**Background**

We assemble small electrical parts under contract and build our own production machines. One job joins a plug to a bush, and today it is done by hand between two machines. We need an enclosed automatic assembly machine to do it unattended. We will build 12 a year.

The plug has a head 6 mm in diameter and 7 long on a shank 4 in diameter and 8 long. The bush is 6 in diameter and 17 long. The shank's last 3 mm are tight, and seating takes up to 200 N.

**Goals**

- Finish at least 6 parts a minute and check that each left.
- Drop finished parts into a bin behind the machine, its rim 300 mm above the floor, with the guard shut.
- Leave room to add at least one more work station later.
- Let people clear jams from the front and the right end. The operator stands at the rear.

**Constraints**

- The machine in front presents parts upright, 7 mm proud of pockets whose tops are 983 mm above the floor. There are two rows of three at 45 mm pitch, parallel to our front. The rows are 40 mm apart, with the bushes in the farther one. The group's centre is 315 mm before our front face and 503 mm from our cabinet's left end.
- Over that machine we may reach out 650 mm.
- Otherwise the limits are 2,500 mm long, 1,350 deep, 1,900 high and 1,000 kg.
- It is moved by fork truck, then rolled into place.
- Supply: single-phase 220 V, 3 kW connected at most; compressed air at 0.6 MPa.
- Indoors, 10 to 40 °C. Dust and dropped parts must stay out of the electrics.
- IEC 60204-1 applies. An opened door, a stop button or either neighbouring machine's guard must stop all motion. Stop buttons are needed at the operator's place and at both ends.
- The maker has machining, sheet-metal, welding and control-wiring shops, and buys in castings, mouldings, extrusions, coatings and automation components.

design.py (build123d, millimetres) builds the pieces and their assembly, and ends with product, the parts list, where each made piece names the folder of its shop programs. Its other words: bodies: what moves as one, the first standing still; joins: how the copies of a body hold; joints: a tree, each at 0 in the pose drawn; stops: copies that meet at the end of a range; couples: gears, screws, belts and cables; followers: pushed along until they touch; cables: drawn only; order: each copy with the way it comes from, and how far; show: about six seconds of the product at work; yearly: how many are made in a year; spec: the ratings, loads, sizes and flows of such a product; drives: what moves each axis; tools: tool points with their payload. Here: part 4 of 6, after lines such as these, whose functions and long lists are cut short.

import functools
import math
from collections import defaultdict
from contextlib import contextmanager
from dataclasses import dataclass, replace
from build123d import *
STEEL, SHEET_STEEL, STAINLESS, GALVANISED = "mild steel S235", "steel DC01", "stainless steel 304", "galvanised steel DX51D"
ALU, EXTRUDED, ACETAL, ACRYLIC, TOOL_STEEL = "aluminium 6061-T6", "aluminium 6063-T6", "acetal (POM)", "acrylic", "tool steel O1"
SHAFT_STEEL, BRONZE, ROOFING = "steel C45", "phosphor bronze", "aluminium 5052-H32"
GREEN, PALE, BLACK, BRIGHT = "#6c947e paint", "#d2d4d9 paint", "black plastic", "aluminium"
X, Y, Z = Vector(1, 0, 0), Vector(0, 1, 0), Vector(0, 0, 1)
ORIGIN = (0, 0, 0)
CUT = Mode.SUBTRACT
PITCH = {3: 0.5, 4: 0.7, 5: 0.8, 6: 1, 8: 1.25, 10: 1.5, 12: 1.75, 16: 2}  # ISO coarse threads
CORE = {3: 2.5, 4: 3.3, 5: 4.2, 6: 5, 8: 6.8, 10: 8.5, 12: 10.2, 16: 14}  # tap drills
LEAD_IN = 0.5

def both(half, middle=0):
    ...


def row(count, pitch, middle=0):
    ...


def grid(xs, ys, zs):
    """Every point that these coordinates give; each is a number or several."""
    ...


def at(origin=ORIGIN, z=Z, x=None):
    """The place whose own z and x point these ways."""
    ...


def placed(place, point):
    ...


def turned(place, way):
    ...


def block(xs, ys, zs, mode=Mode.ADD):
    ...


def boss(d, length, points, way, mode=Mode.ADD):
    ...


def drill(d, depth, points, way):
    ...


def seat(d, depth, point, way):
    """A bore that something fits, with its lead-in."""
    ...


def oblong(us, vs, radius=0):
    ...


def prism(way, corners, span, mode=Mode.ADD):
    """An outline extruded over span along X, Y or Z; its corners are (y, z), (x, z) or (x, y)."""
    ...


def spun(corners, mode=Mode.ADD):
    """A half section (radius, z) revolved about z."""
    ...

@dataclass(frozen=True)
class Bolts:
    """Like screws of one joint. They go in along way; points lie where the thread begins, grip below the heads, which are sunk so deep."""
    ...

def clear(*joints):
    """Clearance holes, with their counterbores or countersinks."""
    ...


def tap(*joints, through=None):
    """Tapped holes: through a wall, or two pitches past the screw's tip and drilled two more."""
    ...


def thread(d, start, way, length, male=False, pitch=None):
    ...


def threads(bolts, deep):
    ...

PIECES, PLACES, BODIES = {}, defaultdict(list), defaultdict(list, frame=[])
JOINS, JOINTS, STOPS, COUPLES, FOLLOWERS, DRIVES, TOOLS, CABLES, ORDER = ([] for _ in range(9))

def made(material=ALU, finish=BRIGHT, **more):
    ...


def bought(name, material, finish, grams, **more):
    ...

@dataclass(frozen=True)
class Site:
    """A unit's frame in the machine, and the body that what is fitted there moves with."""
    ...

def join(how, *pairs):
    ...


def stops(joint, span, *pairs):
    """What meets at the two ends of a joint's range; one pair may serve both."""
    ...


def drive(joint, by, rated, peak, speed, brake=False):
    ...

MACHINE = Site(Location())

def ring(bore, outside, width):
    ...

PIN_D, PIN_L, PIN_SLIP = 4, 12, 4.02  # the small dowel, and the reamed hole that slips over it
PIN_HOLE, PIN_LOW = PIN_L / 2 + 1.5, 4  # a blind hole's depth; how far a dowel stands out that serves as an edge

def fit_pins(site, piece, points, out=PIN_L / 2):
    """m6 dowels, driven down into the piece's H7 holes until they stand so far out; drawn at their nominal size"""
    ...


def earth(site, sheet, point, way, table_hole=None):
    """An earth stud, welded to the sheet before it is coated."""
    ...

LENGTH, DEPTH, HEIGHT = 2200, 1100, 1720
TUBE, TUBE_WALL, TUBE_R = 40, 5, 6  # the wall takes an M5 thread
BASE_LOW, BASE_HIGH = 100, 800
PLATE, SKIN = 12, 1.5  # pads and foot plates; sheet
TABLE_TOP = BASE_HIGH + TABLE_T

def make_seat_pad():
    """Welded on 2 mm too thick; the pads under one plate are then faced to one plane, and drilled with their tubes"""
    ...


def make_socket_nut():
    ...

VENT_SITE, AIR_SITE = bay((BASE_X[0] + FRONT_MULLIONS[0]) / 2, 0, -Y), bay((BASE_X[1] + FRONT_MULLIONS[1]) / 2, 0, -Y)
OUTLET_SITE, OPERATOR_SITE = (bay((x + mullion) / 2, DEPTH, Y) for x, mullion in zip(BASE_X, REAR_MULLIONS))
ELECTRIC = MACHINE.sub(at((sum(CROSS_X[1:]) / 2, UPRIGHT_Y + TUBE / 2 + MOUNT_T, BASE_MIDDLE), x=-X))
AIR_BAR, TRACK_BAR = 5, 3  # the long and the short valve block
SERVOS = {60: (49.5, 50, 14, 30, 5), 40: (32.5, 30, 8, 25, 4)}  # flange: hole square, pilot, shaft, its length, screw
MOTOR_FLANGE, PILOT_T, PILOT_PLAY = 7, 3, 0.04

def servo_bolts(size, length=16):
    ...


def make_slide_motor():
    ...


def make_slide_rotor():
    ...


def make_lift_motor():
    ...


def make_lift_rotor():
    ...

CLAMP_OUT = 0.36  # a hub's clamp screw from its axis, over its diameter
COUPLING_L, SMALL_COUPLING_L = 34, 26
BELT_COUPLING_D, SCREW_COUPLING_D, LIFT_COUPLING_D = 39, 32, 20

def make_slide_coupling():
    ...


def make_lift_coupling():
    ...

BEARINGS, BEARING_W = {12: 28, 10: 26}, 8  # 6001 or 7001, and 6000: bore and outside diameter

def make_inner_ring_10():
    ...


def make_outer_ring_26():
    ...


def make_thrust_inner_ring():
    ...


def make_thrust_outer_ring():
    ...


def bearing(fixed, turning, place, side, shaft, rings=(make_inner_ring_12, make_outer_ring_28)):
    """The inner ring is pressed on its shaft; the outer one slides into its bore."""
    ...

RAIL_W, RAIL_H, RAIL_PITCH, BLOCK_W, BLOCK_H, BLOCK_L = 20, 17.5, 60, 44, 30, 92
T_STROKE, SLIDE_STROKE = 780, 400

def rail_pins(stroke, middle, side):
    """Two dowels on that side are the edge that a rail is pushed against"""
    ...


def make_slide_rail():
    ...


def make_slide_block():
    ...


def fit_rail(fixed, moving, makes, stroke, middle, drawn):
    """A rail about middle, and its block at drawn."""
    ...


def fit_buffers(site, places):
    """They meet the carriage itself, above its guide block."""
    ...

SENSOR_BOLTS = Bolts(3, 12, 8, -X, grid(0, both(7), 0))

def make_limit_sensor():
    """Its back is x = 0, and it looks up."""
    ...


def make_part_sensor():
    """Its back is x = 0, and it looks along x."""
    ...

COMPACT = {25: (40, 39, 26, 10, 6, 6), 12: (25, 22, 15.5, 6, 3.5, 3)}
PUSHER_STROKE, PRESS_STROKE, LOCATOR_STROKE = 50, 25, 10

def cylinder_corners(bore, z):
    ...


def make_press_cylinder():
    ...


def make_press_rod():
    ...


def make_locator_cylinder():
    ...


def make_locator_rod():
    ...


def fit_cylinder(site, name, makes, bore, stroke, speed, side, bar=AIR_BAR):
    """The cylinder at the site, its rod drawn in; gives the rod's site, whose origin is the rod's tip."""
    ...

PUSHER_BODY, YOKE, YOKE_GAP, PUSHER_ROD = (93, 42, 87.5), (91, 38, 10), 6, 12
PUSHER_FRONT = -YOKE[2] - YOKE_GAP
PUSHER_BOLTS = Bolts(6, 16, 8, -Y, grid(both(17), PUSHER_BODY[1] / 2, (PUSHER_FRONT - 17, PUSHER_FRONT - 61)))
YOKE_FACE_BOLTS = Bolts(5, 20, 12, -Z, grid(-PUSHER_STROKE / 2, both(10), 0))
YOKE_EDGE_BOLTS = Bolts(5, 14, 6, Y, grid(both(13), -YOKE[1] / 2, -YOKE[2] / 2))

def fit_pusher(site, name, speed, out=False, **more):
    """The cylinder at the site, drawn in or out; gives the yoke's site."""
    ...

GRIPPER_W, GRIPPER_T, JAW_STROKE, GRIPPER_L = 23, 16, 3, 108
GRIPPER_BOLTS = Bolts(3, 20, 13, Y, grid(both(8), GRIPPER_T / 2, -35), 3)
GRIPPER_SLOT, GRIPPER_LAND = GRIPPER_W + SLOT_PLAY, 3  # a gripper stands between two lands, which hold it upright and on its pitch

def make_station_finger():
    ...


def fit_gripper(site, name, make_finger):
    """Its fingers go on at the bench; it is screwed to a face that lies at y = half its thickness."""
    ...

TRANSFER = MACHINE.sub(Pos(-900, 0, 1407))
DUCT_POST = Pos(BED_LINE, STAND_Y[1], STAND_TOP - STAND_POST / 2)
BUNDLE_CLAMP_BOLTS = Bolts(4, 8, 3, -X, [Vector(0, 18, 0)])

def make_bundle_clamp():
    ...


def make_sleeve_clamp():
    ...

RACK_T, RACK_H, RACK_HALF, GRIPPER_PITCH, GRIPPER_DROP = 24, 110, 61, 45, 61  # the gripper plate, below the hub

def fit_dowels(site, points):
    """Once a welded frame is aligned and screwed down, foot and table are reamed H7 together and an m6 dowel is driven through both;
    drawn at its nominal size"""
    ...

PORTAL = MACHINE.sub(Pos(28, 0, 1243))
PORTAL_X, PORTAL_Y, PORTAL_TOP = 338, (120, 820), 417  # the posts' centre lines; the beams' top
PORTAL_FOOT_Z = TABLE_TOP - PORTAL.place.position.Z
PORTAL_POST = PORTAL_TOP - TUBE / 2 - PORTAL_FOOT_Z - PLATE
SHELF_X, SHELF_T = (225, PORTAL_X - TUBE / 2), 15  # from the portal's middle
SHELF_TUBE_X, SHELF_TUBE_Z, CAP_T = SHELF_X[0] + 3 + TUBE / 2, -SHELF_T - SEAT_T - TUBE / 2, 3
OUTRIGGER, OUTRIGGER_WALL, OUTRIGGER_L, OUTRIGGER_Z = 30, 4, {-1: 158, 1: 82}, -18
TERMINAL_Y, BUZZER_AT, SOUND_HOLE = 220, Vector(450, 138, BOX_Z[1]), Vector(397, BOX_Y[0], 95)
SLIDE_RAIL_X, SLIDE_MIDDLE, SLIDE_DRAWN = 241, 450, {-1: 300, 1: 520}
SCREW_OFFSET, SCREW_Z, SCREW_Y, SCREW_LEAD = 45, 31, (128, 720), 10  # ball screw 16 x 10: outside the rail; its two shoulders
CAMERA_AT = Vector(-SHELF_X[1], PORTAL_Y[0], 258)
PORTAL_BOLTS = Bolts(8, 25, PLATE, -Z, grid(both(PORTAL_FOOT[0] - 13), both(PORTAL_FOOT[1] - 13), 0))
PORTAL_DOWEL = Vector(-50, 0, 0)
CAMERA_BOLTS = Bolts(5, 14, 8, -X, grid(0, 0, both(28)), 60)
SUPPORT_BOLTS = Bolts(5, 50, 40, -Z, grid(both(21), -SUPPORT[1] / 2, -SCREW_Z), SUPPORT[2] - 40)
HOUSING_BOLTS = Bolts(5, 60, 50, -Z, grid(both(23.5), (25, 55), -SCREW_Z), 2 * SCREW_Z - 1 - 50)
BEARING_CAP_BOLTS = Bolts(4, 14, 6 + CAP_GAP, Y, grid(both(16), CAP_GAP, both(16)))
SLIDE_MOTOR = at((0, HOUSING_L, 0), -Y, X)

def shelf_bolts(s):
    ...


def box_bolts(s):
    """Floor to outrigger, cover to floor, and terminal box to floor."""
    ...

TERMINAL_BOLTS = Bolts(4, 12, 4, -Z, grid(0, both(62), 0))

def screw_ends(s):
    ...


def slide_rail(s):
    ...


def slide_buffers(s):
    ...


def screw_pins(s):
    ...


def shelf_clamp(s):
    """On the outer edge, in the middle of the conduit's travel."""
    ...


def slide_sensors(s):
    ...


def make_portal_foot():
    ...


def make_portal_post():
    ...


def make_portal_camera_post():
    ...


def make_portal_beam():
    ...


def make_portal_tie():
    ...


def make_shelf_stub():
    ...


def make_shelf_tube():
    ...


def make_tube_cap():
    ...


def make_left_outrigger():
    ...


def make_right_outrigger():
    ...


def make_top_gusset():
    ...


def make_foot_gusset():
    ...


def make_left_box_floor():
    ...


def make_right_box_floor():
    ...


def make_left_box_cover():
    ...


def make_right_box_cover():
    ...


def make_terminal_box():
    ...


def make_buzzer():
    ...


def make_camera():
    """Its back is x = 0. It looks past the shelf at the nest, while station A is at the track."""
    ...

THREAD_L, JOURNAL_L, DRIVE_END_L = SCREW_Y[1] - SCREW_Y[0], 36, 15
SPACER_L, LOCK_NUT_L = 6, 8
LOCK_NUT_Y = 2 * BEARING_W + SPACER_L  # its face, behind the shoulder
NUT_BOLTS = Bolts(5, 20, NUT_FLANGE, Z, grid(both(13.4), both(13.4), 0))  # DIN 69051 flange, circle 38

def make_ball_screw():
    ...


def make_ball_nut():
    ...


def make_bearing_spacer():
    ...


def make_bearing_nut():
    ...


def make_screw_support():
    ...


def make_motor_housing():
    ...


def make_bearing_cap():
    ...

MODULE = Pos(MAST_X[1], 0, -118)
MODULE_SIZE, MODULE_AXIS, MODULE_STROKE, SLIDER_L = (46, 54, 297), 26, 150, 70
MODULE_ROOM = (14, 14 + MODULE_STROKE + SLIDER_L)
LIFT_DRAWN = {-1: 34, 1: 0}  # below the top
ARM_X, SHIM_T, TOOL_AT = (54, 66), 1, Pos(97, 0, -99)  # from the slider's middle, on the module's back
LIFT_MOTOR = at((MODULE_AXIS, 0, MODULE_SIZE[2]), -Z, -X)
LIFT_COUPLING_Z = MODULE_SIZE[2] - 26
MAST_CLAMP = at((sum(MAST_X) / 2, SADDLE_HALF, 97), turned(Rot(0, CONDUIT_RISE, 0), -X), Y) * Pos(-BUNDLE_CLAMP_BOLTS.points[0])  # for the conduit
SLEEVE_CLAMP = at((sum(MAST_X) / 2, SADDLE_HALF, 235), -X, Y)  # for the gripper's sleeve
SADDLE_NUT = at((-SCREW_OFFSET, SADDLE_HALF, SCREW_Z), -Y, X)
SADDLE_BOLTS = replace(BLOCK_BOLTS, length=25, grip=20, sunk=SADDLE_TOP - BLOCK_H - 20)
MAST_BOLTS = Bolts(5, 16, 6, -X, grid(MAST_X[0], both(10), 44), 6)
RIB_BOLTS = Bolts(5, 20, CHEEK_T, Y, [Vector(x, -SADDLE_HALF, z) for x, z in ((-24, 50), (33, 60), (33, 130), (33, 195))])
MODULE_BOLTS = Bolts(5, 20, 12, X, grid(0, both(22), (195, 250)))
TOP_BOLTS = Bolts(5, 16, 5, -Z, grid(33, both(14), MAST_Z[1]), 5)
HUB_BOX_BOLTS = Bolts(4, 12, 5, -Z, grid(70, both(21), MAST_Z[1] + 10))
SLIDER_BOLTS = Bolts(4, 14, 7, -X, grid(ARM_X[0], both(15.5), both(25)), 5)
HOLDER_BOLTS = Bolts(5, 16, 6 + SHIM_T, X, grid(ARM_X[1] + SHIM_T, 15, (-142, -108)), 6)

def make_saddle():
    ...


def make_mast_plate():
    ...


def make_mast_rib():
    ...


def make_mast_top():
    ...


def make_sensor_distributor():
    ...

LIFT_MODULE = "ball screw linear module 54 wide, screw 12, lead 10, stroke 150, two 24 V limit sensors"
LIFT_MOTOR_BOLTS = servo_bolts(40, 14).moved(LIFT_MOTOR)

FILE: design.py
@bought(LIFT_MODULE, "aluminium", "#e6e3e3 paint", 950, threads=threads(MODULE_BOLTS, 9) + threads(LIFT_MOTOR_BOLTS, 9))
def make_module_body():
    """A channel with ground raceways, its back on x = 0, with end blocks, coupling chamber and cover strip."""
    deep, wide, long = MODULE_SIZE
    with BuildPart() as part:
        block((0, deep), both(wide / 2), (0, long))
        block((8, deep), both(19), MODULE_ROOM, CUT)
        block((deep, deep + 1.5), both(11.5), (4, MODULE_ROOM[1] + 10))
        for x in row(3, 11, 28):  # grooves
            for y in both(wide / 2):
                block(both(1.5, x), both(1.5, y), (8, long - 8), CUT)
        drill(8.1, long - 3, [(MODULE_AXIS, 0, 3)], Z)
        drill(SERVOS[40][1] + PILOT_PLAY, 43, [(MODULE_AXIS, 0, long)], -Z)
        drill(6, wide / 2, grid(MODULE_AXIS + CLAMP_OUT * LIFT_COUPLING_D, -wide / 2, both(7.5, LIFT_COUPLING_Z)), Y)  # for the key of the clamp screws
        for s in (-1, 1):  # the heads of its own screws
            heads = grid(22.5, s * wide / 2, (51, 170, 265))
            boss(5.5, 1.5, heads, Y * s)
            drill(2.5, 1.5, heads, Y * s)
        tap(MODULE_BOLTS, LIFT_MOTOR_BOLTS, through=9)
    return part.part


@bought(LIFT_MODULE, "bearing steel", "bright steel", 210)
def make_module_screw():
    with BuildPart() as part:
        boss(8, MODULE_SIZE[2] - 31, [(0, 0, 4)], Z)
        boss(12, MODULE_ROOM[1] - MODULE_ROOM[0] - 0.1, [(0, 0, MODULE_ROOM[0] + 0.05)], Z)
    return part.part


@bought(LIFT_MODULE, "bearing steel", "steel", 420, threads=threads(SLIDER_BOLTS, 9))
def make_module_slider():
    with BuildPart() as part:
        block((8.05, ARM_X[0]), both(18.95), both(SLIDER_L / 2))
        block((44, ARM_X[0]), both(12), both(SLIDER_L / 2), CUT)
        drill(12.4, SLIDER_L, [(MODULE_AXIS, 0, -SLIDER_L / 2)], Z)
        tap(SLIDER_BOLTS, through=9)
    return part.part


@made()
def make_tool_arm():
    with BuildPart() as part:
        block(ARM_X, both(23), (-150, 45))
        clear(SLIDER_BOLTS, HOLDER_BOLTS)
    return part.part


@made(STAINLESS, "stainless steel")
def make_holder_shim():  # its thickness is chosen at set-up, to centre the gripper over a carrier
    with BuildPart() as part:
        prism(X, oblong((GRIPPER_T / 2, 22), (-150, TOOL_AT.position.Z), 1), (ARM_X[1], ARM_X[1] + SHIM_T))
        clear(HOLDER_BOLTS)
    return part.part


@made()
def make_gripper_holder():
    top, reach = TOOL_AT.position.Z, (ARM_X[1] + SHIM_T, TOOL_AT.position.X + 15)
    with BuildPart() as part:
        block(reach, (-GRIPPER_T / 2, 22), (-150, top + 18))
        block(reach, both(GRIPPER_T / 2), (-150, top + 0.5), CUT)
        block(reach, (GRIPPER_T / 2 - GRIPPER_LAND, GRIPPER_T / 2), (-150, top - 16))
        block(both(GRIPPER_SLOT / 2, TOOL_AT.position.X), both(GRIPPER_T / 2), (-150, top), CUT)
        tap(HOLDER_BOLTS, GRIPPER_BOLTS.moved(TOOL_AT))
    return part.part


PORTAL_FEET = [at((s * PORTAL_X, y, PORTAL_FOOT_Z), x=X * -s) for s in (-1, 1) for y in PORTAL_Y]
STATIONS = {}


def fit_portal():
    site, top = PORTAL, PORTAL_TOP - TUBE / 2
    with site.group("portal", Z, 500):
        feet, posts = iter(site.put_all(make_portal_foot, Z, PORTAL_FEET)), {}
        for s in (-1, 1):
            stubs = []
            for y, outer in zip(PORTAL_Y, (X * s, Y)):
                make = make_portal_camera_post if (s, y) == (-1, PORTAL_Y[0]) else make_portal_post
                post = posts[s, y] = site.put(make, Z, at((s * PORTAL_X, y, top - PORTAL_POST / 2), x=outer))
                foot, web = next(feet), site.put(make_foot_gusset, X * -s, at((s * SHELF_X[1], y, PORTAL_FOOT_Z + PLATE), x=X * -s))
                stubs.append(site.put(make_shelf_stub, Z, at((s * (sum(SHELF_X) + CAP_T) / 2, y, SHELF_TUBE_Z), X * s, Y * s)))
                cap = site.put(make_tube_cap, X * -s, at((s * SHELF_X[0], y, SHELF_TUBE_Z), X * s))
                join("weld", (post, foot), (web, post), (web, foot), (stubs[-1], post), (cap, stubs[-1]))
                join("weld", *[(site.put(make_seat_pad, Z, at(p, x=Y)), stubs[-1]) for p in shelf_bolts(s).points if p.Y == y])
                if make is make_portal_camera_post:
                    earth(site, foot, (s * (PORTAL_X + 36), y + 27, PORTAL_FOOT_Z + PLATE), Z, "left")
            bearer = site.put(make_shelf_tube, Z, at((s * SHELF_TUBE_X, sum(PORTAL_Y) / 2, SHELF_TUBE_Z), Y, -X))
            tie = site.put(make_portal_tie, Z, at((s * PORTAL_X, (sum(PORTAL_Y) + TUBE / 2) / 2, top), Y, Z))
            arm = site.put({-1: make_left_outrigger, 1: make_right_outrigger}[s], Z, at((s * (PORTAL_X + (TUBE + OUTRIGGER_L[s]) / 2), PORTAL_Y[0] + 5, OUTRIGGER_Z), X))
            join("weld", *[(bearer, stub) for stub in stubs], *[(tie, posts[s, y]) for y in PORTAL_Y], (arm, posts[s, PORTAL_Y[0]]))
            join("weld", *[(site.put(make_seat_pad, Z, Pos(p)), bearer) for p in shelf_bolts(s).points if p.Y not in PORTAL_Y])
        beam = site.put(make_portal_beam, Z, at((0, PORTAL_Y[0], top), X, Z))
        for s in (-1, 1):
            web = site.put(make_top_gusset, -Y, at((s * SHELF_X[1], PORTAL_Y[0] - 10, top - TUBE / 2), -Z, X * -s))
            join("weld", (beam, posts[s, PORTAL_Y[0]]), (web, beam), (web, posts[s, PORTAL_Y[0]]))
    site.screw(PORTAL_BOLTS.moved(*PORTAL_FEET))
    fit_dowels(site, [placed(foot, PORTAL_DOWEL) for foot in PORTAL_FEET])
    for s, floor, cover in ((-1, make_left_box_floor, make_left_box_cover), (1, make_right_box_floor, make_right_box_cover)):
        down, front, terminal = box_bolts(s)
        site.bolt(floor, down)
        site.bolt(make_terminal_box, TERMINAL_BOLTS, place=Pos(sum(terminal.points, Vector()) / 2))
        with site.group(cover.title.lower(), Z, 130):
            site.put(cover, Z)
            if s > 0:
                site.put(make_buzzer, Z, Pos(BUZZER_AT))
                site.put(make_socket_nut, -Z, at(BUZZER_AT - Z * SKIN, -Z))
        site.screw(front)


def fit_station(name, s, make_shelf):
    """s: -1 for the station on the left shelf, 1 on the right; the right one's carriage is the left one's, turned about."""
    site, y, (front, rear) = PORTAL, SLIDE_DRAWN[s], screw_ends(s)
    span, rise = both(SLIDE_STROKE / 2, SLIDE_MIDDLE - y), (LIFT_DRAWN[s] - MODULE_STROKE, LIFT_DRAWN[s])
    saddle = site.joint(f"slide {name}", "slide", (s * SLIDE_RAIL_X, y, BLOCK_H), Y, span, at((s * SLIDE_RAIL_X, y, 0), x=X * -s))
    line = site.sub(rear * at(z=-Y))
    spindle = line.joint(f"slide screw {name}", "hinge", ORIGIN, Z)
    module = saddle.sub(MODULE)
    slider = module.joint(f"lift {name}", "slide", (MODULE_AXIS, 0, 0), Z, rise, Pos(0, 0, MODULE_ROOM[1] - SLIDER_L / 2 - LIFT_DRAWN[s]))
    lift_spindle = module.joint(f"lift screw {name}", "hinge", (MODULE_AXIS, 0, 0), Z)
    STATIONS[name] = saddle, slider

    plate = site.bolt(make_shelf, shelf_bolts(s))
    fit_pins(site, plate, rail_pins(SLIDE_STROKE, slide_rail(s), s), PIN_LOW)
    fit_pins(site, plate, screw_pins(s))
    fit_rail(site, saddle, (make_slide_rail, make_slide_block), SLIDE_STROKE, slide_rail(s), Location())
    buffers = fit_buffers(site, slide_buffers(s))
    site.bolt(make_bundle_clamp, BUNDLE_CLAMP_BOLTS, place=shelf_clamp(s))
    for place in slide_sensors(s):
        site.bolt(make_limit_sensor, SENSOR_BOLTS, place=place)
    with site.group(f"screw drive {name}", Z):
        shaft, ball_nut = site.step([spindle.copy(make_ball_screw), saddle.copy(make_ball_nut, SADDLE_NUT)], Z)
        carriage = saddle.put(make_saddle, -Y, travel=400)
        saddle.screw(NUT_BOLTS.moved(SADDLE_NUT))
        site.put(make_bearing_cap, Y, rear)
        for k in (1, 2):
            bearing(line, spindle, Pos(0, 0, -k * BEARING_W), -Z, shaft, (make_thrust_inner_ring, make_thrust_outer_ring))
        site.put(make_motor_housing, Y, rear, 100)
        site.screw(BEARING_CAP_BOLTS.moved(rear))
        spindle.put(make_bearing_spacer, -Z, Pos(0, 0, -LOCK_NUT_Y), 80)
        spindle.put(make_bearing_nut, -Z, Pos(0, 0, -LOCK_NUT_Y - LOCK_NUT_L), 80)
        with site.group(f"slide motor {name}", Y, 80):
            motor = site.step([site.copy(make_slide_motor, rear * SLIDE_MOTOR), Site(site.place, spindle.body).copy(make_slide_rotor, rear * SLIDE_MOTOR)], Y)
            hub = spindle.put(make_slide_coupling, Z, at((0, 0, -JOURNAL_L - 0.5), -Z))
        site.screw(servo_bolts(60).moved(rear * SLIDE_MOTOR))
        bearing(line, spindle, Pos(0, 0, THREAD_L), Z, shaft, (make_inner_ring_10, make_outer_ring_26))
        site.put(make_screw_support, -Y, front)
    site.screw(SUPPORT_BOLTS.moved(front), HOUSING_BOLTS.moved(rear))
    saddle.screw(SADDLE_BOLTS)
    saddle.bolt(make_mast_plate, MAST_BOLTS)
    saddle.bolt(make_mast_rib, RIB_BOLTS)

    with saddle.group(f"lift unit {name}", X):
        parts = module.step([module.copy(make_module_body), slider.copy(make_module_slider), lift_spindle.copy(make_module_screw, Pos(MODULE_AXIS, 0, 0))], X)
        with module.group(f"lift motor {name}", Z):
            lifter = module.step([module.copy(make_lift_motor, LIFT_MOTOR), lift_spindle.copy(make_lift_rotor, LIFT_MOTOR)], Z)
            small_hub = lift_spindle.put(make_lift_coupling, -Z, Pos(MODULE_AXIS, 0, LIFT_COUPLING_Z - SMALL_COUPLING_L / 2))
        module.screw(LIFT_MOTOR_BOLTS)
        with slider.group(f"tool {name}", X):
            slider.put(make_gripper_holder, X)
            slider.put(make_holder_shim, -X)
            slider.bolt(make_tool_arm, HOLDER_BOLTS)
            fit_gripper(slider.sub(TOOL_AT), f"gripper {name}", make_station_finger)
        slider.screw(SLIDER_BOLTS)
    module.screw(MODULE_BOLTS)
    saddle.bolt(make_mast_top, TOP_BOLTS)
    saddle.bolt(make_sensor_distributor, HUB_BOX_BOLTS)
    saddle.bolt(make_bundle_clamp, BUNDLE_CLAMP_BOLTS, place=MAST_CLAMP)
    saddle.bolt(make_sleeve_clamp, BUNDLE_CLAMP_BOLTS, place=SLEEVE_CLAMP)

    join("clamp", (hub, shaft), (hub, motor[1]), (small_hub, parts[2]), (small_hub, lifter[1]))
    COUPLES.extend([{"follows": spindle.body, "drive": saddle.body, "ratio": 360 / SCREW_LEAD, "between": [shaft, ball_nut], "unit": True},
                    {"follows": lift_spindle.body, "drive": slider.body, "ratio": -360 / SCREW_LEAD, "between": [parts[2], parts[1]], "unit": True}])
    stops(saddle.body, span, *[(carriage, each) for each in buffers])
    stops(slider.body, rise, parts[:2])
    drive(saddle.body, motor, 340, 1020, 500)  # 0.64 N m on a 10 mm lead, at 0.85
    drive(slider.body, lifter, 170, 510, 500, brake=True)


def fit_camera():
    PORTAL.bolt(make_camera, CAMERA_BOLTS, place=Pos(CAMERA_AT))


# ================================================================ track (origin: on the table, between the two lanes, at the cabinet's x = 0)

TRACK = MACHINE.sub(Pos(0, 656, TABLE_TOP))
# The work is a plug, its head 6 x 7 and its shank 4 x 8, that is pressed into a bush 6 x 17
WORK_D, WORK_BUSH, WORK_HEAD, WORK_SHANK, WORK_PRESSED = 6, 17, 7, 8, 3  # the shank's last 3 are tight in the bush
POCKET, SHANK_POCKET = (6.5, 10), (4.5, WORK_SHANK)  # either part stands 7 out of its pocket, and the finished one 14
POCKET_LEAD, POCKET_TAPER, GRIP_GAP = 1, 30, 2  # a pocket's lead-in and its half angle; the fingers stop so far above it
STEP, CARRIER_PLAY = 35, 0.05
CARRIER, CARRIER_FOOT = (STEP - CARRIER_PLAY, 32, 77), (37.6, 5.7)  # the foot runs under the strips' lips
CARRIER_BEVEL = 1.5  # on the upright corners; it runs on across the foot
LANE_Y, LANE_W = both(PUSHER_STROKE / 2), 38  # working lane and return lane
STRIP, STRIP_STEM = (17, 10), (PUSHER_STROKE - LANE_W, 6)
SLOT_X = row(38, STEP, -59.5)  # the carriers' places
TEST_X, WORK_X = SLOT_X[1], (SLOT_X[18], SLOT_X[20], SLOT_X[24])  # the probe; station A, the press and station B
# A push moves a carrier in by a step and this gap. A butted row of 37 ends 1.75 short, so the one that crosses passes the other lane's first by 3.3
END_GAP, OVERRUN = 5, 0.5
END_X = (SLOT_X[0] - END_GAP, SLOT_X[-1])  # where the carriers change lanes
LOOP_MIDDLE = sum(END_X) / 2
ABOUT = at((2 * LOOP_MIDDLE, 0, 0), x=-X)  # turns the feed's parts into the return's
STRIP_L = (END_X[1] - END_X[0]) / 2 - 22  # each strip is laid in two lengths
TRACK_X, TRACK_HALF, SIDE_T, SIDE_Z = (-1010, 960), 56, 10, (61, 190)
TRACK_BED_X, TRACK_BED_Z = (-895, 820), (172, 180)
LANE_Z = TRACK_BED_Z[1]
CARRIER_TOP = LANE_Z + CARRIER[2]
LEG_X, LEG_W, LEG_H, LEG_FOOT, LEG_T, LEG_RIB = (-630, -300, 70, 380, 780), 70, 143, 42, 12, (12, 100)
SIDE_BOLT_Z = (80, 108)
SPLICE_X = LEG_X[2]
WINDOWS, WINDOW_Z = ((-560, -385), (-345, -48), (140, 342), (440, 738)), (149, 171)
SPARE_HOLES = {6: grid((-185, -74, 330, 535), -TRACK_HALF, SIDE_BOLT_Z),  # threads in the front plates, for other stations
               4: grid((-235, -142, 424), -TRACK_HALF, 120) + grid((-175, -125), -TRACK_HALF, 130)}
# The feed finger rises through the bed behind a lane's end, and its nose reaches over the fork, so that no carrier crosses a slot
FEED_W, FEED_POST, FEED_NOSE, NOSE_Z = 30, YOKE_FACE_BOLTS.grip, PUSHER_STROKE + 2, (188, 198)
FEED_END, FEED_Z = SLOT_X[2] - 1.5 * CARRIER[0], TRACK_BED_Z[0] - PUSHER_BODY[1] / 2
FEED_AT = at((FEED_END - PUSHER_STROKE - FEED_NOSE - FEED_POST, 0, FEED_Z), X, Y)
# A cross finger is a fork that takes a carrier by its foot and sets it on the other lane; its back is the lane's end stop
FORK_T, FORK_MOUTH, FORK_PRONG, FORK_BACK = 6, 40, 6, -STEP / 2 - OVERRUN
FORK_SPAN, FORK_LIFT = (FORK_BACK - 8, 15), 0.5  # along the lane, from the carrier's middle; above the bed
FORK_AT = [at((x, LANE_Y[0], LANE_Z + FORK_LIFT + FORK_T / 2), Z * s, X * s) for x, s in zip(END_X, (1, -1))]
YOKE_Y = TRACK_HALF + SIDE_T + 2  # a cross pusher's yoke, drawn out
CROSS_AT = [at((placed(fork, X * sum(FORK_SPAN) / 2).X, YOKE_Y + PUSHER_STROKE, LANE_Z + FORK_LIFT - YOKE[1] / 2), -Y, -X) for fork in FORK_AT]
BRACKET_T, BRACKET_END = 20, YOKE_Y + PUSHER_STROKE - TRACK_HALF - SIDE_T  # under a cross pusher, in its frame
LOCATOR_BLOCK, LOCATOR_BORE, LOCATOR_SPIGOT = 22, 8, (12, 5)
CARRIER_BUSH, CARRIER_BUSH_IN = (12, 10), 0.2  # outside diameter and length; it is pressed in so far past the carrier's sole
LOCATOR_PIN = (LOCATOR_BORE - 0.04, 26, 5, 3, 3, 5)  # diameter, length, nose and its tip; thread and its length
LOCATOR_AT = [at((x, LANE_Y[0], TRACK_BED_Z[0] - LOCATOR_BLOCK), x=-X) for x in WORK_X]
PRESS_AT, PRESS_HEAD, UPRIGHT_T = Pos(WORK_X[1], LANE_Y[0], 0), (280, 360), 12
PRESS_FACE = -TRACK_HALF - SIDE_T - LANE_Y[0]  # the front plate's outer face, from the punch
BUSH_BORE, BUSH_D, BUSH_L, BUSH_UP = 12, 16, 30, 10
# The punch seats the plug's head on the bush with 245 N, 0.5 before its stroke ends
PUNCH_END = CARRIER_TOP - POCKET[1] + WORK_BUSH + WORK_HEAD - 0.5
PUNCH = (BUSH_BORE - 0.04, PRESS_HEAD[1] - COMPACT[25][4] - PRESS_STROKE - PUNCH_END, 8, 8, 6, 10)

LEG_BOLTS = Bolts(6, 35, LEG_T + SIDE_T, Y, grid(both(20), -TRACK_HALF, SIDE_BOLT_Z))
LEG_FOOT_BOLTS = Bolts(8, 25, LEG_T, -Z, grid(both(20), -TRACK_HALF - SIDE_T - 28, 0))
LEG_TOP_BOLTS = Bolts(5, 14, 4, -Z, grid(0, -TRACK_HALF - SIDE_T - LEG_T / 2, LEG_H))
TRACK_BED_BOLTS = Bolts(5, 20, 8, -Z, grid(17, LANE_Y, TRACK_BED_Z[0]), head="Countersunk")
STRIP_BOLTS, STRIP_PINS = Bolts(4, 12, 5, -Z, grid(row(3, 280), 0, 0), 5), grid(both(245), 0, 0)
STRIP_SLOT = (6, PIN_D + 0.05)  # length and width; one dowel places a strip by a round hole, the other only aligns it by this slot
STRIP_HOLE = 5  # for its M4 screws, of which the farthest needs 0.26 of room for warmth and drilling
STRIPS = [Pos(x, y, LANE_Z) for y in row(3, PUSHER_STROKE) for x in both(STRIP_L / 2, LOOP_MIDDLE)]
CROSS_BOLTS = replace(PUSHER_BOLTS, length=20, grip=12, sunk=BRACKET_T - 12)
BRACKET_END_BOLTS = Bolts(6, 25, SIDE_T, -Z, grid(both(22), (PUSHER_BODY[1] + BRACKET_T) / 2, BRACKET_END))
LOCATOR_BOLTS = Bolts(3, 60, COMPACT[12][1] + LOCATOR_STROKE + LOCATOR_BLOCK, Z, cylinder_corners(12, LOCATOR_BLOCK)[::3])
UPRIGHT_BOLTS = Bolts(6, 20, UPRIGHT_T, Y, grid(both(25), PRESS_FACE, (85, 125)))
PRESS_HEAD_BOLTS = Bolts(5, 16, 6, Y, grid(row(3, 13), PRESS_FACE, 340) + grid(both(13), PRESS_FACE, 298), UPRIGHT_T - 6)
PRESS_BOLTS = Bolts(4, 70, COMPACT[25][1] + PRESS_STROKE, -Z, cylinder_corners(25, PRESS_HEAD[1]))
WING_T = 5
WING_BOLTS = Bolts(4, 12, WING_T, Y, grid((-10, 22), PRESS_FACE - UPRIGHT_T, 276), head="Button")
WING_SENSOR = at((2 * STEP, PRESS_FACE - UPRIGHT_T, CARRIER_TOP + 10), -Z, Y)  # it looks for the plug's head, two steps past the press
OUT_SENSOR = at((400, -TRACK_HALF - SIDE_T, 165), Z, -Y)  # it sees each finished part go by to the chute


def leg_places(s):
    return [at((x, 0, 0), x=X * -s) for x in LEG_X]


def side_plate(s, right):
    """s: -1 at the front, 1 at the rear; the left and the right length meet behind a leg."""
    (low, high), ys = SIDE_Z, (s * TRACK_HALF, s * (TRACK_HALF + SIDE_T))
    on_it = lambda p: (p.X > SPLICE_X) == right
    with BuildPart() as part:
        if right:
            prism(Y, [(SPLICE_X + 0.2, low), (TRACK_X[1], low), (TRACK_X[1], high - 40), (TRACK_BED_X[1] + 10, high), (SPLICE_X + 0.2, high)], ys)
        else:
            prism(Y, [(TRACK_X[0], low), (SPLICE_X - 0.2, low), (SPLICE_X - 0.2, high), (TRACK_BED_X[0] - 10, high), (TRACK_BED_X[0] - 10, 122, 12), (TRACK_X[0], 122)], ys)
            drill(26, SIDE_T, [(TRACK_X[0] + 22, ys[0], 92)], Y * s)
        for xs in WINDOWS[2 * right:2 * right + 2]:
            prism(Y, oblong(xs, WINDOW_Z, 9), ys, CUT)
        clear(LEG_BOLTS.moved(*leg_places(s)).where(on_it))
        if s > 0:
            clear(BRACKET_END_BOLTS.moved(CROSS_AT[right]))
            prism(Y, oblong(both((FORK_SPAN[1] - FORK_SPAN[0]) / 2 + 2, CROSS_AT[right].position.X), (LANE_Z - 1, high + 5), 2), ys, CUT)  # for the fork
        else:
            tap(SENSOR_BOLTS.moved(OUT_SENSOR) if right else UPRIGHT_BOLTS.moved(PRESS_AT), through=SIDE_T)
            for m, points in SPARE_HOLES.items():
                drill(m, SIDE_T, filter(on_it, points), -Y)
    return part.part


@made()
def make_front_left_side():
    return side_plate(-1, False)


@made()
def make_front_right_side():
    return side_plate(-1, True)


@made()
def make_rear_left_side():
    return side_plate(1, False)


@made()
def make_rear_right_side():
    return side_plate(1, True)


@made()
def make_track_leg():
    face, (rib, rib_top) = -TRACK_HALF - SIDE_T, LEG_RIB
    toe, front = face - LEG_FOOT, face - LEG_T
    with BuildPart() as part:
        prism(X, [(face, 0), (face, LEG_H), (front, LEG_H), (front, LEG_T, 8.5), (toe, LEG_T), (toe, 0)], both(LEG_W / 2))
        prism(X, [(toe, LEG_T), (face, LEG_T), (face, LEG_H), (front, LEG_H), (front, rib_top, 30)], both(rib / 2))
        clear(LEG_BOLTS, LEG_FOOT_BOLTS)
        tap(LEG_TOP_BOLTS)
    return part.part


@made()
def make_track_spacer():
    half = LEG_W / 2 - 5
    with BuildPart() as part:
        block(both(half), both(TRACK_HALF), (SIDE_Z[0] + 10, TRACK_BED_Z[0]))
        block((-half, 4), both(TRACK_HALF), (FEED_Z - PUSHER_BODY[1] / 2 - 2, TRACK_BED_Z[0]), CUT)  # room for the return cylinder
        tap(LEG_BOLTS, LEG_BOLTS.moved(at(x=-X)), TRACK_BED_BOLTS)
    return part.part


def strip_pins():
    return [placed(place, p) for place in STRIPS for p in STRIP_PINS]

@made(STEEL, "blackened steel")
def make_track_bed():
    low, high = TRACK_BED_Z
    slot = (FEED_AT.position.X - 2, FEED_END - FEED_NOSE + 3)
    with BuildPart() as part:
        block(TRACK_BED_X, both(TRACK_HALF - 0.2), TRACK_BED_Z)
        for s in (1, -1):  # for the feed fingers
            prism(Z, oblong([LOOP_MIDDLE + s * (x - LOOP_MIDDLE) for x in slot], both(FEED_W / 2 + 2, s * LANE_Y[0]), 2), TRACK_BED_Z, CUT)
        drill(LOCATOR_SPIGOT[0], high - low, grid(WORK_X, LANE_Y[0], low), Z)
        drill(PIN_D, high - low, strip_pins(), -Z)
        clear(TRACK_BED_BOLTS.moved(*leg_places(-1)), PUSHER_BOLTS.moved(FEED_AT, ABOUT * FEED_AT))
        tap(STRIP_BOLTS.moved(*STRIPS), LOCATOR_BOLTS.moved(*LOCATOR_AT), through=high - low)
    return part.part


def strip(ys):
    """A stem with a lip over each lane beside it; its ends taper, to lead a carrier in."""
    end = STRIP_L / 2 - 0.3
    with BuildPart() as part:
        for (near, far), low in ((both(STRIP_STEM[0] / 2), 0), (ys, STRIP_STEM[1])):
            half = [(end - 8, near), (end, near + 1.5), (end, far - 1.5), (end - 8, far)]
            prism(Z, half + [(-x, y) for x, y in half[::-1]], (low, STRIP[1]))
        drill(PIN_SLIP, STRIP[1], STRIP_PINS[:1], Z)
        with BuildSketch(Plane(STRIP_PINS[1], X, Z)):
            SlotOverall(*STRIP_SLOT)
        extrude(amount=STRIP[1], mode=CUT)
        clear(STRIP_BOLTS)
        drill(STRIP_HOLE, STRIP_BOLTS.grip, STRIP_BOLTS.seats, STRIP_BOLTS.way)
    return part.part


@made()
def make_outer_strip():
    return strip((-STRIP_STEM[0] / 2, STRIP[0] / 2))


@made()
def make_middle_strip():
    return strip(both(STRIP[0] / 2))


def pocket(d, depth, points):
    """A pocket for the work, with its lead-in."""
    drill(d, depth, points, -Z)
    with Locations(*[at(p, -Z) for p in points]):
        Cone(d / 2 + POCKET_LEAD, d / 2, POCKET_LEAD / math.tan(math.radians(POCKET_TAPER)), align=(Align.CENTER, Align.CENTER, Align.MIN), mode=CUT)


@made(ALU, "#26262b anodised")
def make_carrier():
    """Milled to one length in one set-up. A row stops up to 1.5 short of its places or past them, and a locator pin draws in 3."""
    (long, wide, high), foot = CARRIER, CARRIER_FOOT[0] / 2
    half, flank = [(long / 2, 0), (long / 2, high - 9), (long / 2 - 5, high)], wide / 2 - CARRIER_BEVEL
    plan = [(long / 2 - (foot - flank), -foot), (long / 2, -flank), (long / 2, flank), (long / 2 - (foot - flank), foot)]
    with BuildPart() as part:
        prism(Y, half + [(-x, z) for x, z in half[::-1]], both(wide / 2))
        block(both(long / 2), both(foot), (0, CARRIER_FOOT[1]))
        prism(Z, plan + [(-x, y) for x, y in plan[::-1]], (0, high), Mode.INTERSECT)
        pocket(*POCKET, [Z * high])
        seat(CARRIER_BUSH[0], CARRIER_BUSH[1] + 2, ORIGIN, Z)
    return part.part


@bought("locating bush 8 H6 x 12 r6 x 10, hardened to 60 HRC and ground", "bearing steel", "ground steel", 5)
def make_carrier_bush():
    d, long = CARRIER_BUSH
    with BuildPart() as part:
        boss(d + 0.03, long, [ORIGIN], Z)  # r6 in an H7 bore
        chamfer(part.edges().sort_by(Axis.Z)[-1], LEAD_IN)
        seat(LOCATOR_BORE, long, ORIGIN, Z)
    return part.part


@made()
def make_cylinder_bracket():
    with BuildPart() as part:
        block(both(34), (PUSHER_BODY[1] / 2, PUSHER_BODY[1] / 2 + BRACKET_T), (PUSHER_FRONT - 75, BRACKET_END))
        clear(CROSS_BOLTS)
        tap(BRACKET_END_BOLTS)
    return part.part


@made()
def make_feed_finger():
    """In the yoke's frame."""
    (low, high), foot, reach = (z - FEED_Z for z in NOSE_Z), -YOKE[1] / 2, FEED_POST + FEED_NOSE
    with BuildPart() as part:
        prism(X, [(foot, 0), (high, 0), (high, reach), (low, reach), (low, FEED_POST, 4.5), (foot, FEED_POST)], both(FEED_W / 2, LANE_Y[0]))
        clear(YOKE_FACE_BOLTS)
    return part.part


@made()
def make_cross_finger():
    """Its origin is the carrier's middle, x runs along the lane and y to the yoke; it is turned over for the right end."""
    (back, tip), mouth = FORK_SPAN, FORK_MOUTH / 2
    tail, jaw = YOKE_Y + YOKE[2] - LANE_Y[0], [(FORK_BACK, mouth, 4.5), (tip - 4, mouth), (tip, mouth + 1.5)]
    with BuildPart() as part:
        prism(Z, [(back, -mouth - FORK_PRONG), (tip, -mouth - FORK_PRONG), *[(x, -y, *r) for x, y, *r in jaw[::-1]], *jaw, (tip, tail), (back, tail)], both(FORK_T / 2))
        clear(YOKE_EDGE_BOLTS.moved(CROSS_AT[0] * Pos(0, 0, PUSHER_STROKE)).seen_from(FORK_AT[0]))
    return part.part


@made(BRONZE, "bronze")
def make_locator_guide():
    d, high = LOCATOR_SPIGOT
    with BuildPart() as part:
        block(both(12.5), both(12.5), (0, LOCATOR_BLOCK))
        boss(d - 0.02, high, [Z * LOCATOR_BLOCK], Z)
        seat(LOCATOR_BORE, LOCATOR_BLOCK + high, ORIGIN, Z)
        clear(LOCATOR_BOLTS)
    return part.part


def tip(d, length, nose, point, m, stud):
    """A pin that stands on z = 0, with a tapered nose, and a stud that screws into a cylinder's rod."""
    neck = CORE[m] / 2 - 0.1
    with BuildPart() as part:
        spun([(0, -stud), (neck, -stud), (m / 2, m / 2 - neck - stud), (m / 2, -1.5 * PITCH[m] - 0.35), (neck, -1.5 * PITCH[m] - 0.35), (neck, 0),
              (d / 2, 0), (d / 2, length - nose), (point / 2, length), (0, length)])
        drill(2.5, d, [(-d / 2, 0, 3.5)], X)  # for a tommy bar
    return part.part


@made(TOOL_STEEL, "steel", threads=[thread(3, (0, 0, -1.1), -Z, 3.9, True)])
def make_locator_pin():
    return tip(*LOCATOR_PIN)


@made(TOOL_STEEL, "steel", threads=[thread(6, (0, 0, -1.85), -Z, 8.15, True)])
def make_punch():
    return tip(*PUNCH)


@bought("oil-impregnated bronze bush 12 x 16 x 30", "sintered bronze", "bronze", 20)
def make_punch_bush():
    return ring(BUSH_BORE, BUSH_D + 0.04, BUSH_L)  # s7 in an H7 bore


@made()
def make_press_upright():
    with BuildPart() as part:
        block(both(35), (PRESS_FACE - UPRIGHT_T, PRESS_FACE), (SIDE_Z[0], PRESS_HEAD[1]))
        clear(UPRIGHT_BOLTS, PRESS_HEAD_BOLTS)
        tap(WING_BOLTS, through=UPRIGHT_T)
    return part.part


@made()
def make_press_head():
    with BuildPart() as part:
        block(both(35), (PRESS_FACE, 25), PRESS_HEAD)
        drill(14, PRESS_HEAD[1] - PRESS_HEAD[0], [(0, 0, PRESS_HEAD[0])], Z)
        seat(BUSH_D, BUSH_L + BUSH_UP, (0, 0, PRESS_HEAD[0]), Z)
        tap(PRESS_HEAD_BOLTS, PRESS_BOLTS)
    return part.part


@made()
def make_sensor_wing():
    face = PRESS_FACE - UPRIGHT_T
    with BuildPart() as part:
        prism(Y, [(-30, 286), (-30, 270), (62, 222), (90, 222), (90, 286)], (face - WING_T, face))
        clear(WING_BOLTS)
        tap(SENSOR_BOLTS.moved(WING_SENSOR), through=WING_T)
    return part.part


CROSS_PUSHERS = {"left cross pusher": {}, "right cross pusher": {"after": {"leaving carrier": STEP}}}  # the right one waits for its carrier
PRESS_CYLINDER = TRACK.sub(PRESS_AT * at((0, 0, PRESS_HEAD[1]), -Z, -X))


def fit_carrier(site):
    """Its bush is pressed in on the bench."""
    with site.group(f"carrier {len(PLACES[make_carrier.title]) + 1}", Z, 60):
        carrier = site.put(make_carrier, Z)
        join("press", (site.put(make_carrier_bush, -Z, Pos(0, 0, CARRIER_BUSH_IN), 20), carrier))
    return carrier


def fit_track():
    site = TRACK
    with site.group("track", Z):
        fit_pins(site, site.put(make_track_bed, Z), strip_pins())  # the strips slip over these, which set the lanes' width
        for k, place in enumerate(LOCATOR_AT, 1):
            with site.group(f"locator unit {k}", -Z):
                fit_cylinder(site.sub(place), f"locator {k}", (make_locator_cylinder, make_locator_rod), 12, LOCATOR_STROKE, 100, -Z).put(make_locator_pin, Z)
                site.put(make_locator_guide, Z, place)
            site.screw(LOCATOR_BOLTS.moved(place))
        fingers, yokes = {}, []
        for name, place in (("feed", FEED_AT), ("return", ABOUT * FEED_AT)):
            with site.group(f"{name} unit", -Z):
                fingers[name] = fit_pusher(site.sub(place), name, 70).bolt(make_feed_finger, YOKE_FACE_BOLTS)
            site.screw(PUSHER_BOLTS.moved(place))
        site.put_all(make_track_spacer, -Z, leg_places(-1))
        site.screw(TRACK_BED_BOLTS.moved(*leg_places(-1)))
        for name, make, place in zip(CROSS_PUSHERS, (make_rear_left_side, make_rear_right_side), CROSS_AT):
            with site.group(f"{name} plate", Y):
                site.put(make, Y)
                site.put(make_cylinder_bracket, Y, place)
                site.screw(BRACKET_END_BOLTS.moved(place))
                yokes.append(fit_pusher(site.sub(place), name, 100, out=True, **CROSS_PUSHERS[name]))
                site.screw(CROSS_BOLTS.moved(place))
        for make in (make_front_left_side, make_front_right_side):
            site.put(make, -Y)
        for s in (-1, 1):
            site.put_all(make_track_leg, Y * s, leg_places(s))
            site.screw(LEG_BOLTS.moved(*leg_places(s)))
    site.screw(*[LEG_FOOT_BOLTS.moved(*leg_places(s)) for s in (-1, 1)])
    for yoke, fork in zip(yokes, FORK_AT):
        site.sub(body=yoke.body).put(make_cross_finger, Z, fork)
        yoke.screw(YOKE_EDGE_BOLTS)

    # The carriers go round and round: the feed pushes the front lane on, both forks go to the rear, the return pushes the rear lane back,
    # and both forks come to the front. A joint tree has no such loop, so the carriers make one such step on slides
    def queue(name, on, way, span, xs, y, *pushers):
        slide = on.joint(name, "slide", (xs[0], y, LANE_Z), way, span, lifts_off=len(xs) == 1)  # at the rows' ends they lie free
        carriers = [fit_carrier(slide.sub(Pos(x, y, LANE_Z))) for x in xs]
        FOLLOWERS.extend({"joint": name, "between": [carriers[0], each], "pushed": True} for each in pushers)
        return carriers[-1]

    step, back = STEP + OVERRUN, [2 * LOOP_MIDDLE - x for x in SLOT_X[1:-1]]
    last = queue("entering carrier", site, X, (0, END_GAP + step), END_X[:1], LANE_Y[0], fingers["feed"])
    for name, xs in (("first carrier", SLOT_X[1:2]), ("carriers", SLOT_X[2:-2])):
        last = queue(name, site, X, (0, step), xs, LANE_Y[0], last)
    last = queue("leaving carrier", site.sub(body=yokes[1].body), X, (-END_GAP - OVERRUN, step), SLOT_X[-2:-1], LANE_Y[0], last, fingers["return"])
    for name, xs in (("first returning carrier", back[:1]), ("returning carriers", back[1:-1]), ("last returning carrier", back[-1:])):
        last = queue(name, site, -X, (0, step), xs, LANE_Y[1], last)
    for place in STRIPS:
        site.bolt(make_outer_strip if place.position.Y else make_middle_strip, STRIP_BOLTS, place=place * Rot(0, 0, 180 * (place.position.Y > 0)), travel=90)

    press = site.sub(PRESS_AT)
    with site.group("press", -Y):
        head = press.put(make_press_head, Z)
        join("press", (press.put(make_punch_bush, -Z, Pos(0, 0, PRESS_HEAD[0] + BUSH_UP)), head))
        with site.group("press cylinder", Z):
            fit_cylinder(PRESS_CYLINDER, "press", (make_press_cylinder, make_press_rod), 25, PRESS_STROKE, 100, -Z).put(make_punch, Z)
        press.screw(PRESS_BOLTS)
        press.bolt(make_press_upright, PRESS_HEAD_BOLTS)
        with site.group("sensor wing", -Y):
            press.put(make_sensor_wing, -Y)
            press.bolt(make_part_sensor, SENSOR_BOLTS, place=WING_SENSOR)
        press.screw(WING_BOLTS)
    press.screw(UPRIGHT_BOLTS)


# ================================================================ test station (origin: over the probe, on the shelf's underside)

PROBE_L, TEST_SHELF_T, TESTER = 69, 10, (150, 70, 135)
TEST = TRACK.sub(Pos(TEST_X, LANE_Y[0], CARRIER_TOP + PROBE_L + COMPACT[25][4] + COMPACT[25][1] + 2 * PRESS_STROKE))
TEST_POST = (TEST.place.inverse() * TRANSFER.place * DUCT_POST).position  # the stand's post that carries it
TEST_BEAM_X, TEST_BEAM_Y = (TEST_POST.X - TUBE / 2, 56), (TEST_POST.Y + TUBE / 2, TEST_POST.Y + TUBE / 2 + 12)
TESTER_AT = Pos(-32, 0, TEST_SHELF_T)

TEST_BEAM_BOLTS = Bolts(5, 18, 12, -Y, grid(TEST_POST.X, TEST_BEAM_Y[0], row(3, 25, -33)))
TEST_SHELF_BOLTS = Bolts(5, 20, TEST_SHELF_T, -Z, grid(row(3, 70, -32), sum(TEST_BEAM_Y) / 2, 0))
PROBE_CYLINDER_BOLTS = replace(PRESS_BOLTS, way=Z, points=cylinder_corners(25, 0))
TESTER_BOLTS = Bolts(4, 12, 4, -Z, grid(both(60), both(TESTER[1] / 2 + 7), 0))


@made()
def make_test_beam():
    with BuildPart() as part:
        prism(Y, [(TEST_BEAM_X[0], 0), (TEST_BEAM_X[0], -66), (TEST_BEAM_X[0] + TUBE, -66), (TEST_BEAM_X[0] + 70, -30), (TEST_BEAM_X[1], -20), (TEST_BEAM_X[1], 0)], TEST_BEAM_Y)
        clear(TEST_BEAM_BOLTS)
        tap(TEST_SHELF_BOLTS)
    return part.part


@made()
def make_test_shelf():
    with BuildPart() as part:
        prism(Z, oblong((-116, TEST_BEAM_X[1]), (TEST_BEAM_Y[0], 52), 3), (0, TEST_SHELF_T))
        clear(TEST_SHELF_BOLTS)
        tap(PROBE_CYLINDER_BOLTS, TESTER_BOLTS.moved(TESTER_AT), through=TEST_SHELF_T)
    return part.part


@bought("contact tester with one switch input, 24 V 10 W", "aluminium", "black paint", 1100)
def make_tester():
    long, deep, high = TESTER
    with BuildPart() as part:
        prism(Z, oblong(both(long / 2), both(deep / 2), 4), (0, high))
        block(both(70), both(deep / 2 + 14), (0, 4))
        for z in row(3, 36, high / 2 + 5):  # ribs
            block(both(long / 2 - 8), both(deep / 2 + 4), both(3, z))
        clear(TESTER_BOLTS)
    return part.part


@bought("sprung feeler 10 x 69 with built-in switch, travel 15, M6 stud, two-core lead, 24 V", "brass", "nickel", 25, threads=[thread(6, ORIGIN, -Z, 10, True)])
def make_test_probe():
    """Comes down to the top of each carrier that is back. A part that was left in it lifts the tip by 7 or 14 and shuts the switch,
    which halts the track and sounds the buzzer; the tip is drawn fixed"""
    with BuildPart() as part:
        spun([(0, -10), (3, -10), (3, 0), (5, 0), (5, PROBE_L - 22), (2.5, PROBE_L - 20), (2.5, PROBE_L - 1), (1.5, PROBE_L), (0, PROBE_L)])
    return part.part


PROBE_CYLINDER = TEST.sub(at((0, 0, -COMPACT[25][1] - PRESS_STROKE), -Z, -X))


def fit_test_station():
    with TEST.group("test station", [Y * 30, X * 250]):
        TEST.put(make_test_beam, Z)
        TEST.bolt(make_test_shelf, TEST_SHELF_BOLTS)
        rod = fit_cylinder(PROBE_CYLINDER, "probe", (make_press_cylinder, make_press_rod), 25, PRESS_STROKE, 100, Z, bar=TRACK_BAR)
        TEST.screw(PROBE_CYLINDER_BOLTS)
        rod.put(make_test_probe, Z)
        TEST.bolt(make_tester, TESTER_BOLTS, place=TESTER_AT)
    TEST.screw(TEST_BEAM_BOLTS, beside=Z * -40)


# ================================================================ shuttles (origin: on the table, under the carriage as drawn)

SHUTTLE_Y, SHUTTLE_STROKES = {"infeed": 395, "outfeed": 425}, {"infeed": 500, "outfeed": 300}
SHUTTLE_HALF, SHUTTLE_CAP, SHUTTLE_TOP = 60, 40, 62
NEST_X, NEST, NEST_TOP = 28, (30, 132, 20), 168
NEST_POST, POST_TOP = (20, 60), NEST_TOP - NEST[2]
BUSH_ROW, PLUG_ROW = (row(3, GRIPPER_PITCH, y) for y in both(GRIPPER_PITCH / 4))  # the head's front row brings bushes, its rear row plugs
DECK_X, DECK_HALF, DECK_T = (-83, 56), 75, 10
SHIELD_X, SHIELD_TOP, SHIELD_CORNER, SHIELD_EYE = (-83, 47), 190, 20, Vector(-14, -DECK_HALF, 159)
SHUTTLES = {"infeed": MACHINE.sub(Pos(WORK_X[0] - SHUTTLE_STROKES["infeed"] - NEST_X, SHUTTLE_Y["infeed"], TABLE_TOP)),
            "outfeed": MACHINE.sub(Pos(WORK_X[2] + NEST_X, SHUTTLE_Y["outfeed"], TABLE_TOP))}
RODLESS = "guided rodless air cylinder, bore 25, stroke {}, shock absorbers, two 24 V magnetic switches"
CHAIN, CHAIN_R, CHAIN_Y, CHAIN_BEND_X = 24, 50, -100, 359  # the infeed's energy chain: its section; its bend's radius and centre, as drawn
LINK_T, LINK_L, CHAIN_BRACKET_T = 2, 28, 16  # its end links
DECK_LINK, TABLE_LINK = Pos(DECK_X[1] + CHAIN_BRACKET_T / 2, CHAIN_Y, 2 * CHAIN_R), Pos(CHAIN_BEND_X - 70, CHAIN_Y, 0)
# The outfeed's arm has one pocket without a floor. It slides the finished part along a ledge, off whose end it drops into the chute
OUT_Y, OUT_END, ARM_T = 555, WORK_X[2] + SHUTTLE_STROKES["outfeed"], 10  # in the machine's frame
LEDGE_X, LEDGE_Y = (LEG_X[2] - 25, OUT_END - 9), (OUT_Y - 15, TRACK.place.position.Y - TRACK_HALF - SIDE_T - 0.5)
LEDGE_TOP = LEG_H + LEG_TOP_BOLTS.grip
CHUTE_AT, CHUTE_D, CHUTE_WALL = Vector(OUT_END + 3, OUT_Y, TABLE_TOP + LEG_H - 3), 32, 1.5  # it ends behind the machine, over a bin
CHUTE_DROP, CHUTE_R, CHUTE_SLOPE, CHUTE_L = 230, 80, 30, 680  # to the corner of its bend; from there to its end
CHUTE_WAY = turned(Rot(-CHUTE_SLOPE, 0, 0), Y)
CHUTE_EXIT = CHUTE_AT - Z * CHUTE_DROP + CHUTE_WAY * (DEPTH + SKIN / 2 - OUT_Y) / CHUTE_WAY.Y  # in the rear cover
CHUTE_CLAMP = Pos(CHUTE_AT.X, OUT_Y, BASE_HIGH)
CHUTE_EYE = Pos(CHUTE_EXIT - CHUTE_WAY * 40) * Rot(-CHUTE_SLOPE, 0, 0)  # on the tube's centre line, which is its y; a sensor looks in from below
EYE_SENSOR, LUG_T = Pos(-4, 0, -CHUTE_D / 2 - 8.2), 5  # the lens stays 0.2 below the tube's inner wall

DECK_BOLTS = Bolts(6, 20, DECK_T, -Z, grid(both(45), both(28), SHUTTLE_TOP))
NEST_POST_BOLTS = Bolts(5, 16, 4.5, Z, grid(NEST_X, both(11), SHUTTLE_TOP + DECK_T), DECK_T - 4.5)
NEST_BOLTS = Bolts(4, 20, 12, -Z, grid(NEST_X, both(GRIPPER_PITCH / 2), POST_TOP), NEST[2] - 12)
OUTFEED_ARM_BOLTS = replace(NEST_BOLTS, length=18, grip=ARM_T, sunk=0)
NEST_SENSOR, NEST_SENSOR_BOLTS = at((NEST_X - NEST[0] / 2, 0, NEST_TOP - 5), x=-X), Bolts(3, 16, 8, -X, grid(0, both(GRIPPER_PITCH), 0))
SHIELD_BOLTS = Bolts(4, 8, SKIN, Y, grid(both(50, sum(SHIELD_X) / 2), -DECK_HALF, SHUTTLE_TOP + DECK_T / 2), head="Button")
CHAIN_BRACKET_BOLTS = Bolts(4, 25, CHAIN_BRACKET_T, -X, grid(DECK_X[1], (-66, -46), SHUTTLE_TOP + DECK_T / 2))
LINK_BOLTS = Bolts(4, 10, LINK_T, -Z, grid(0, both(7), 0), head="Button")
LEDGE_BOLTS = LEG_TOP_BOLTS.moved(*leg_places(-1)[2:4]).moved(TRACK.place)
CHUTE_BOLTS = Bolts(6, 16, 6, Z, grid(both(29), 0, 0))


def rodless_bolts(stroke):
    return Bolts(6, 20, 8, -Z, grid(both(stroke / 2 + SHUTTLE_HALF + SHUTTLE_CAP / 2, stroke / 2), both(40), 0))


def rodless_section(play=0):
    half = [(32 + play, 0), (32 + play, 26), (28 + play, 30), (32 + play, 34), (32 + play, 45 + play)]
    return half + [(-y, z) for y, z in half[::-1]]


def rodless(stroke):
    ends = (-SHUTTLE_HALF, stroke + SHUTTLE_HALF)
    with BuildPart() as part:
        prism(X, rodless_section(), ends)
        drill(25, stroke + 2 * SHUTTLE_HALF, [(ends[0], 0, 22)], X)
        block(ends, both(1.5), (22, 45), CUT)  # the slot that the sealing band shuts
        for y in both(32):
            block(ends, both(2, y), (8, 12), CUT)
        for x, s in zip(ends, (-1, 1)):
            block((x, x + s * SHUTTLE_CAP), both(32), (0, 56))
            block((x, x + s * SHUTTLE_CAP), both(48), (0, 8))
        clear(rodless_bolts(stroke))
    return part.part


def rodless_carriage():
    with BuildPart() as part:
        block(both(SHUTTLE_HALF), both(40), (20, SHUTTLE_TOP))
        prism(X, rodless_section(0.05), both(SHUTTLE_HALF), CUT)
        block(both(30), both(1.4), (22, 46))
        boss(24.9, 100, [(-50, 0, 22)], X)  # piston
        tap(DECK_BOLTS, through=12)
    return part.part


@bought(RODLESS.format(500), "aluminium", BRIGHT, 3300)
def make_infeed_cylinder():
    return rodless(SHUTTLE_STROKES["infeed"])


@bought(RODLESS.format(500), "aluminium", BRIGHT, 750, threads=threads(DECK_BOLTS, 12))
def make_infeed_carriage():
    return rodless_carriage()


@bought(RODLESS.format(300), "aluminium", BRIGHT, 2400)
def make_outfeed_cylinder():
    return rodless(SHUTTLE_STROKES["outfeed"])


@bought(RODLESS.format(300), "aluminium", BRIGHT, 750, threads=threads(DECK_BOLTS, 12))
def make_outfeed_carriage():
    return rodless_carriage()


@made()
def make_shuttle_deck():
    with BuildPart() as part:
        block(DECK_X, both(DECK_HALF), (SHUTTLE_TOP, SHUTTLE_TOP + DECK_T))
        clear(DECK_BOLTS, NEST_POST_BOLTS)
        tap(SHIELD_BOLTS, CHAIN_BRACKET_BOLTS)
    return part.part


@made()
def make_nest_post():
    with BuildPart() as part:
        block(both(NEST_POST[0] / 2, NEST_X), both(NEST_POST[1] / 2), (SHUTTLE_TOP + DECK_T, POST_TOP))
        tap(NEST_POST_BOLTS, NEST_BOLTS)
    return part.part


@made(ACETAL, "#8d99a6 plastic")
def make_nest():  # it is tightened with gauge pins held in the head's grippers
    with BuildPart() as part:
        block(both(NEST[0] / 2, NEST_X), both(NEST[1] / 2), (POST_TOP, NEST_TOP))
        pocket(*POCKET, grid(NEST_X, BUSH_ROW, NEST_TOP))
        pocket(*SHANK_POCKET, grid(NEST_X, PLUG_ROW, NEST_TOP))
        drill(2.5, NEST[0] / 2, [placed(NEST_SENSOR, Y * y) for y in BUSH_ROW + PLUG_ROW], X)  # for the sensor's beams
        clear(NEST_BOLTS)
        tap(NEST_SENSOR_BOLTS.moved(NEST_SENSOR))
    return part.part


@bought("photoelectric sensor bar, six beams at 22.5 mm, 24 V 100 mA", "PBT-GF30", "#26262a plastic", 30)
def make_nest_sensor():
    with BuildPart() as part:
        prism(X, oblong(both(NEST[1] / 2 - 3), both(5), 2), (0, NEST_SENSOR_BOLTS.grip))
        clear(NEST_SENSOR_BOLTS)
    return part.part
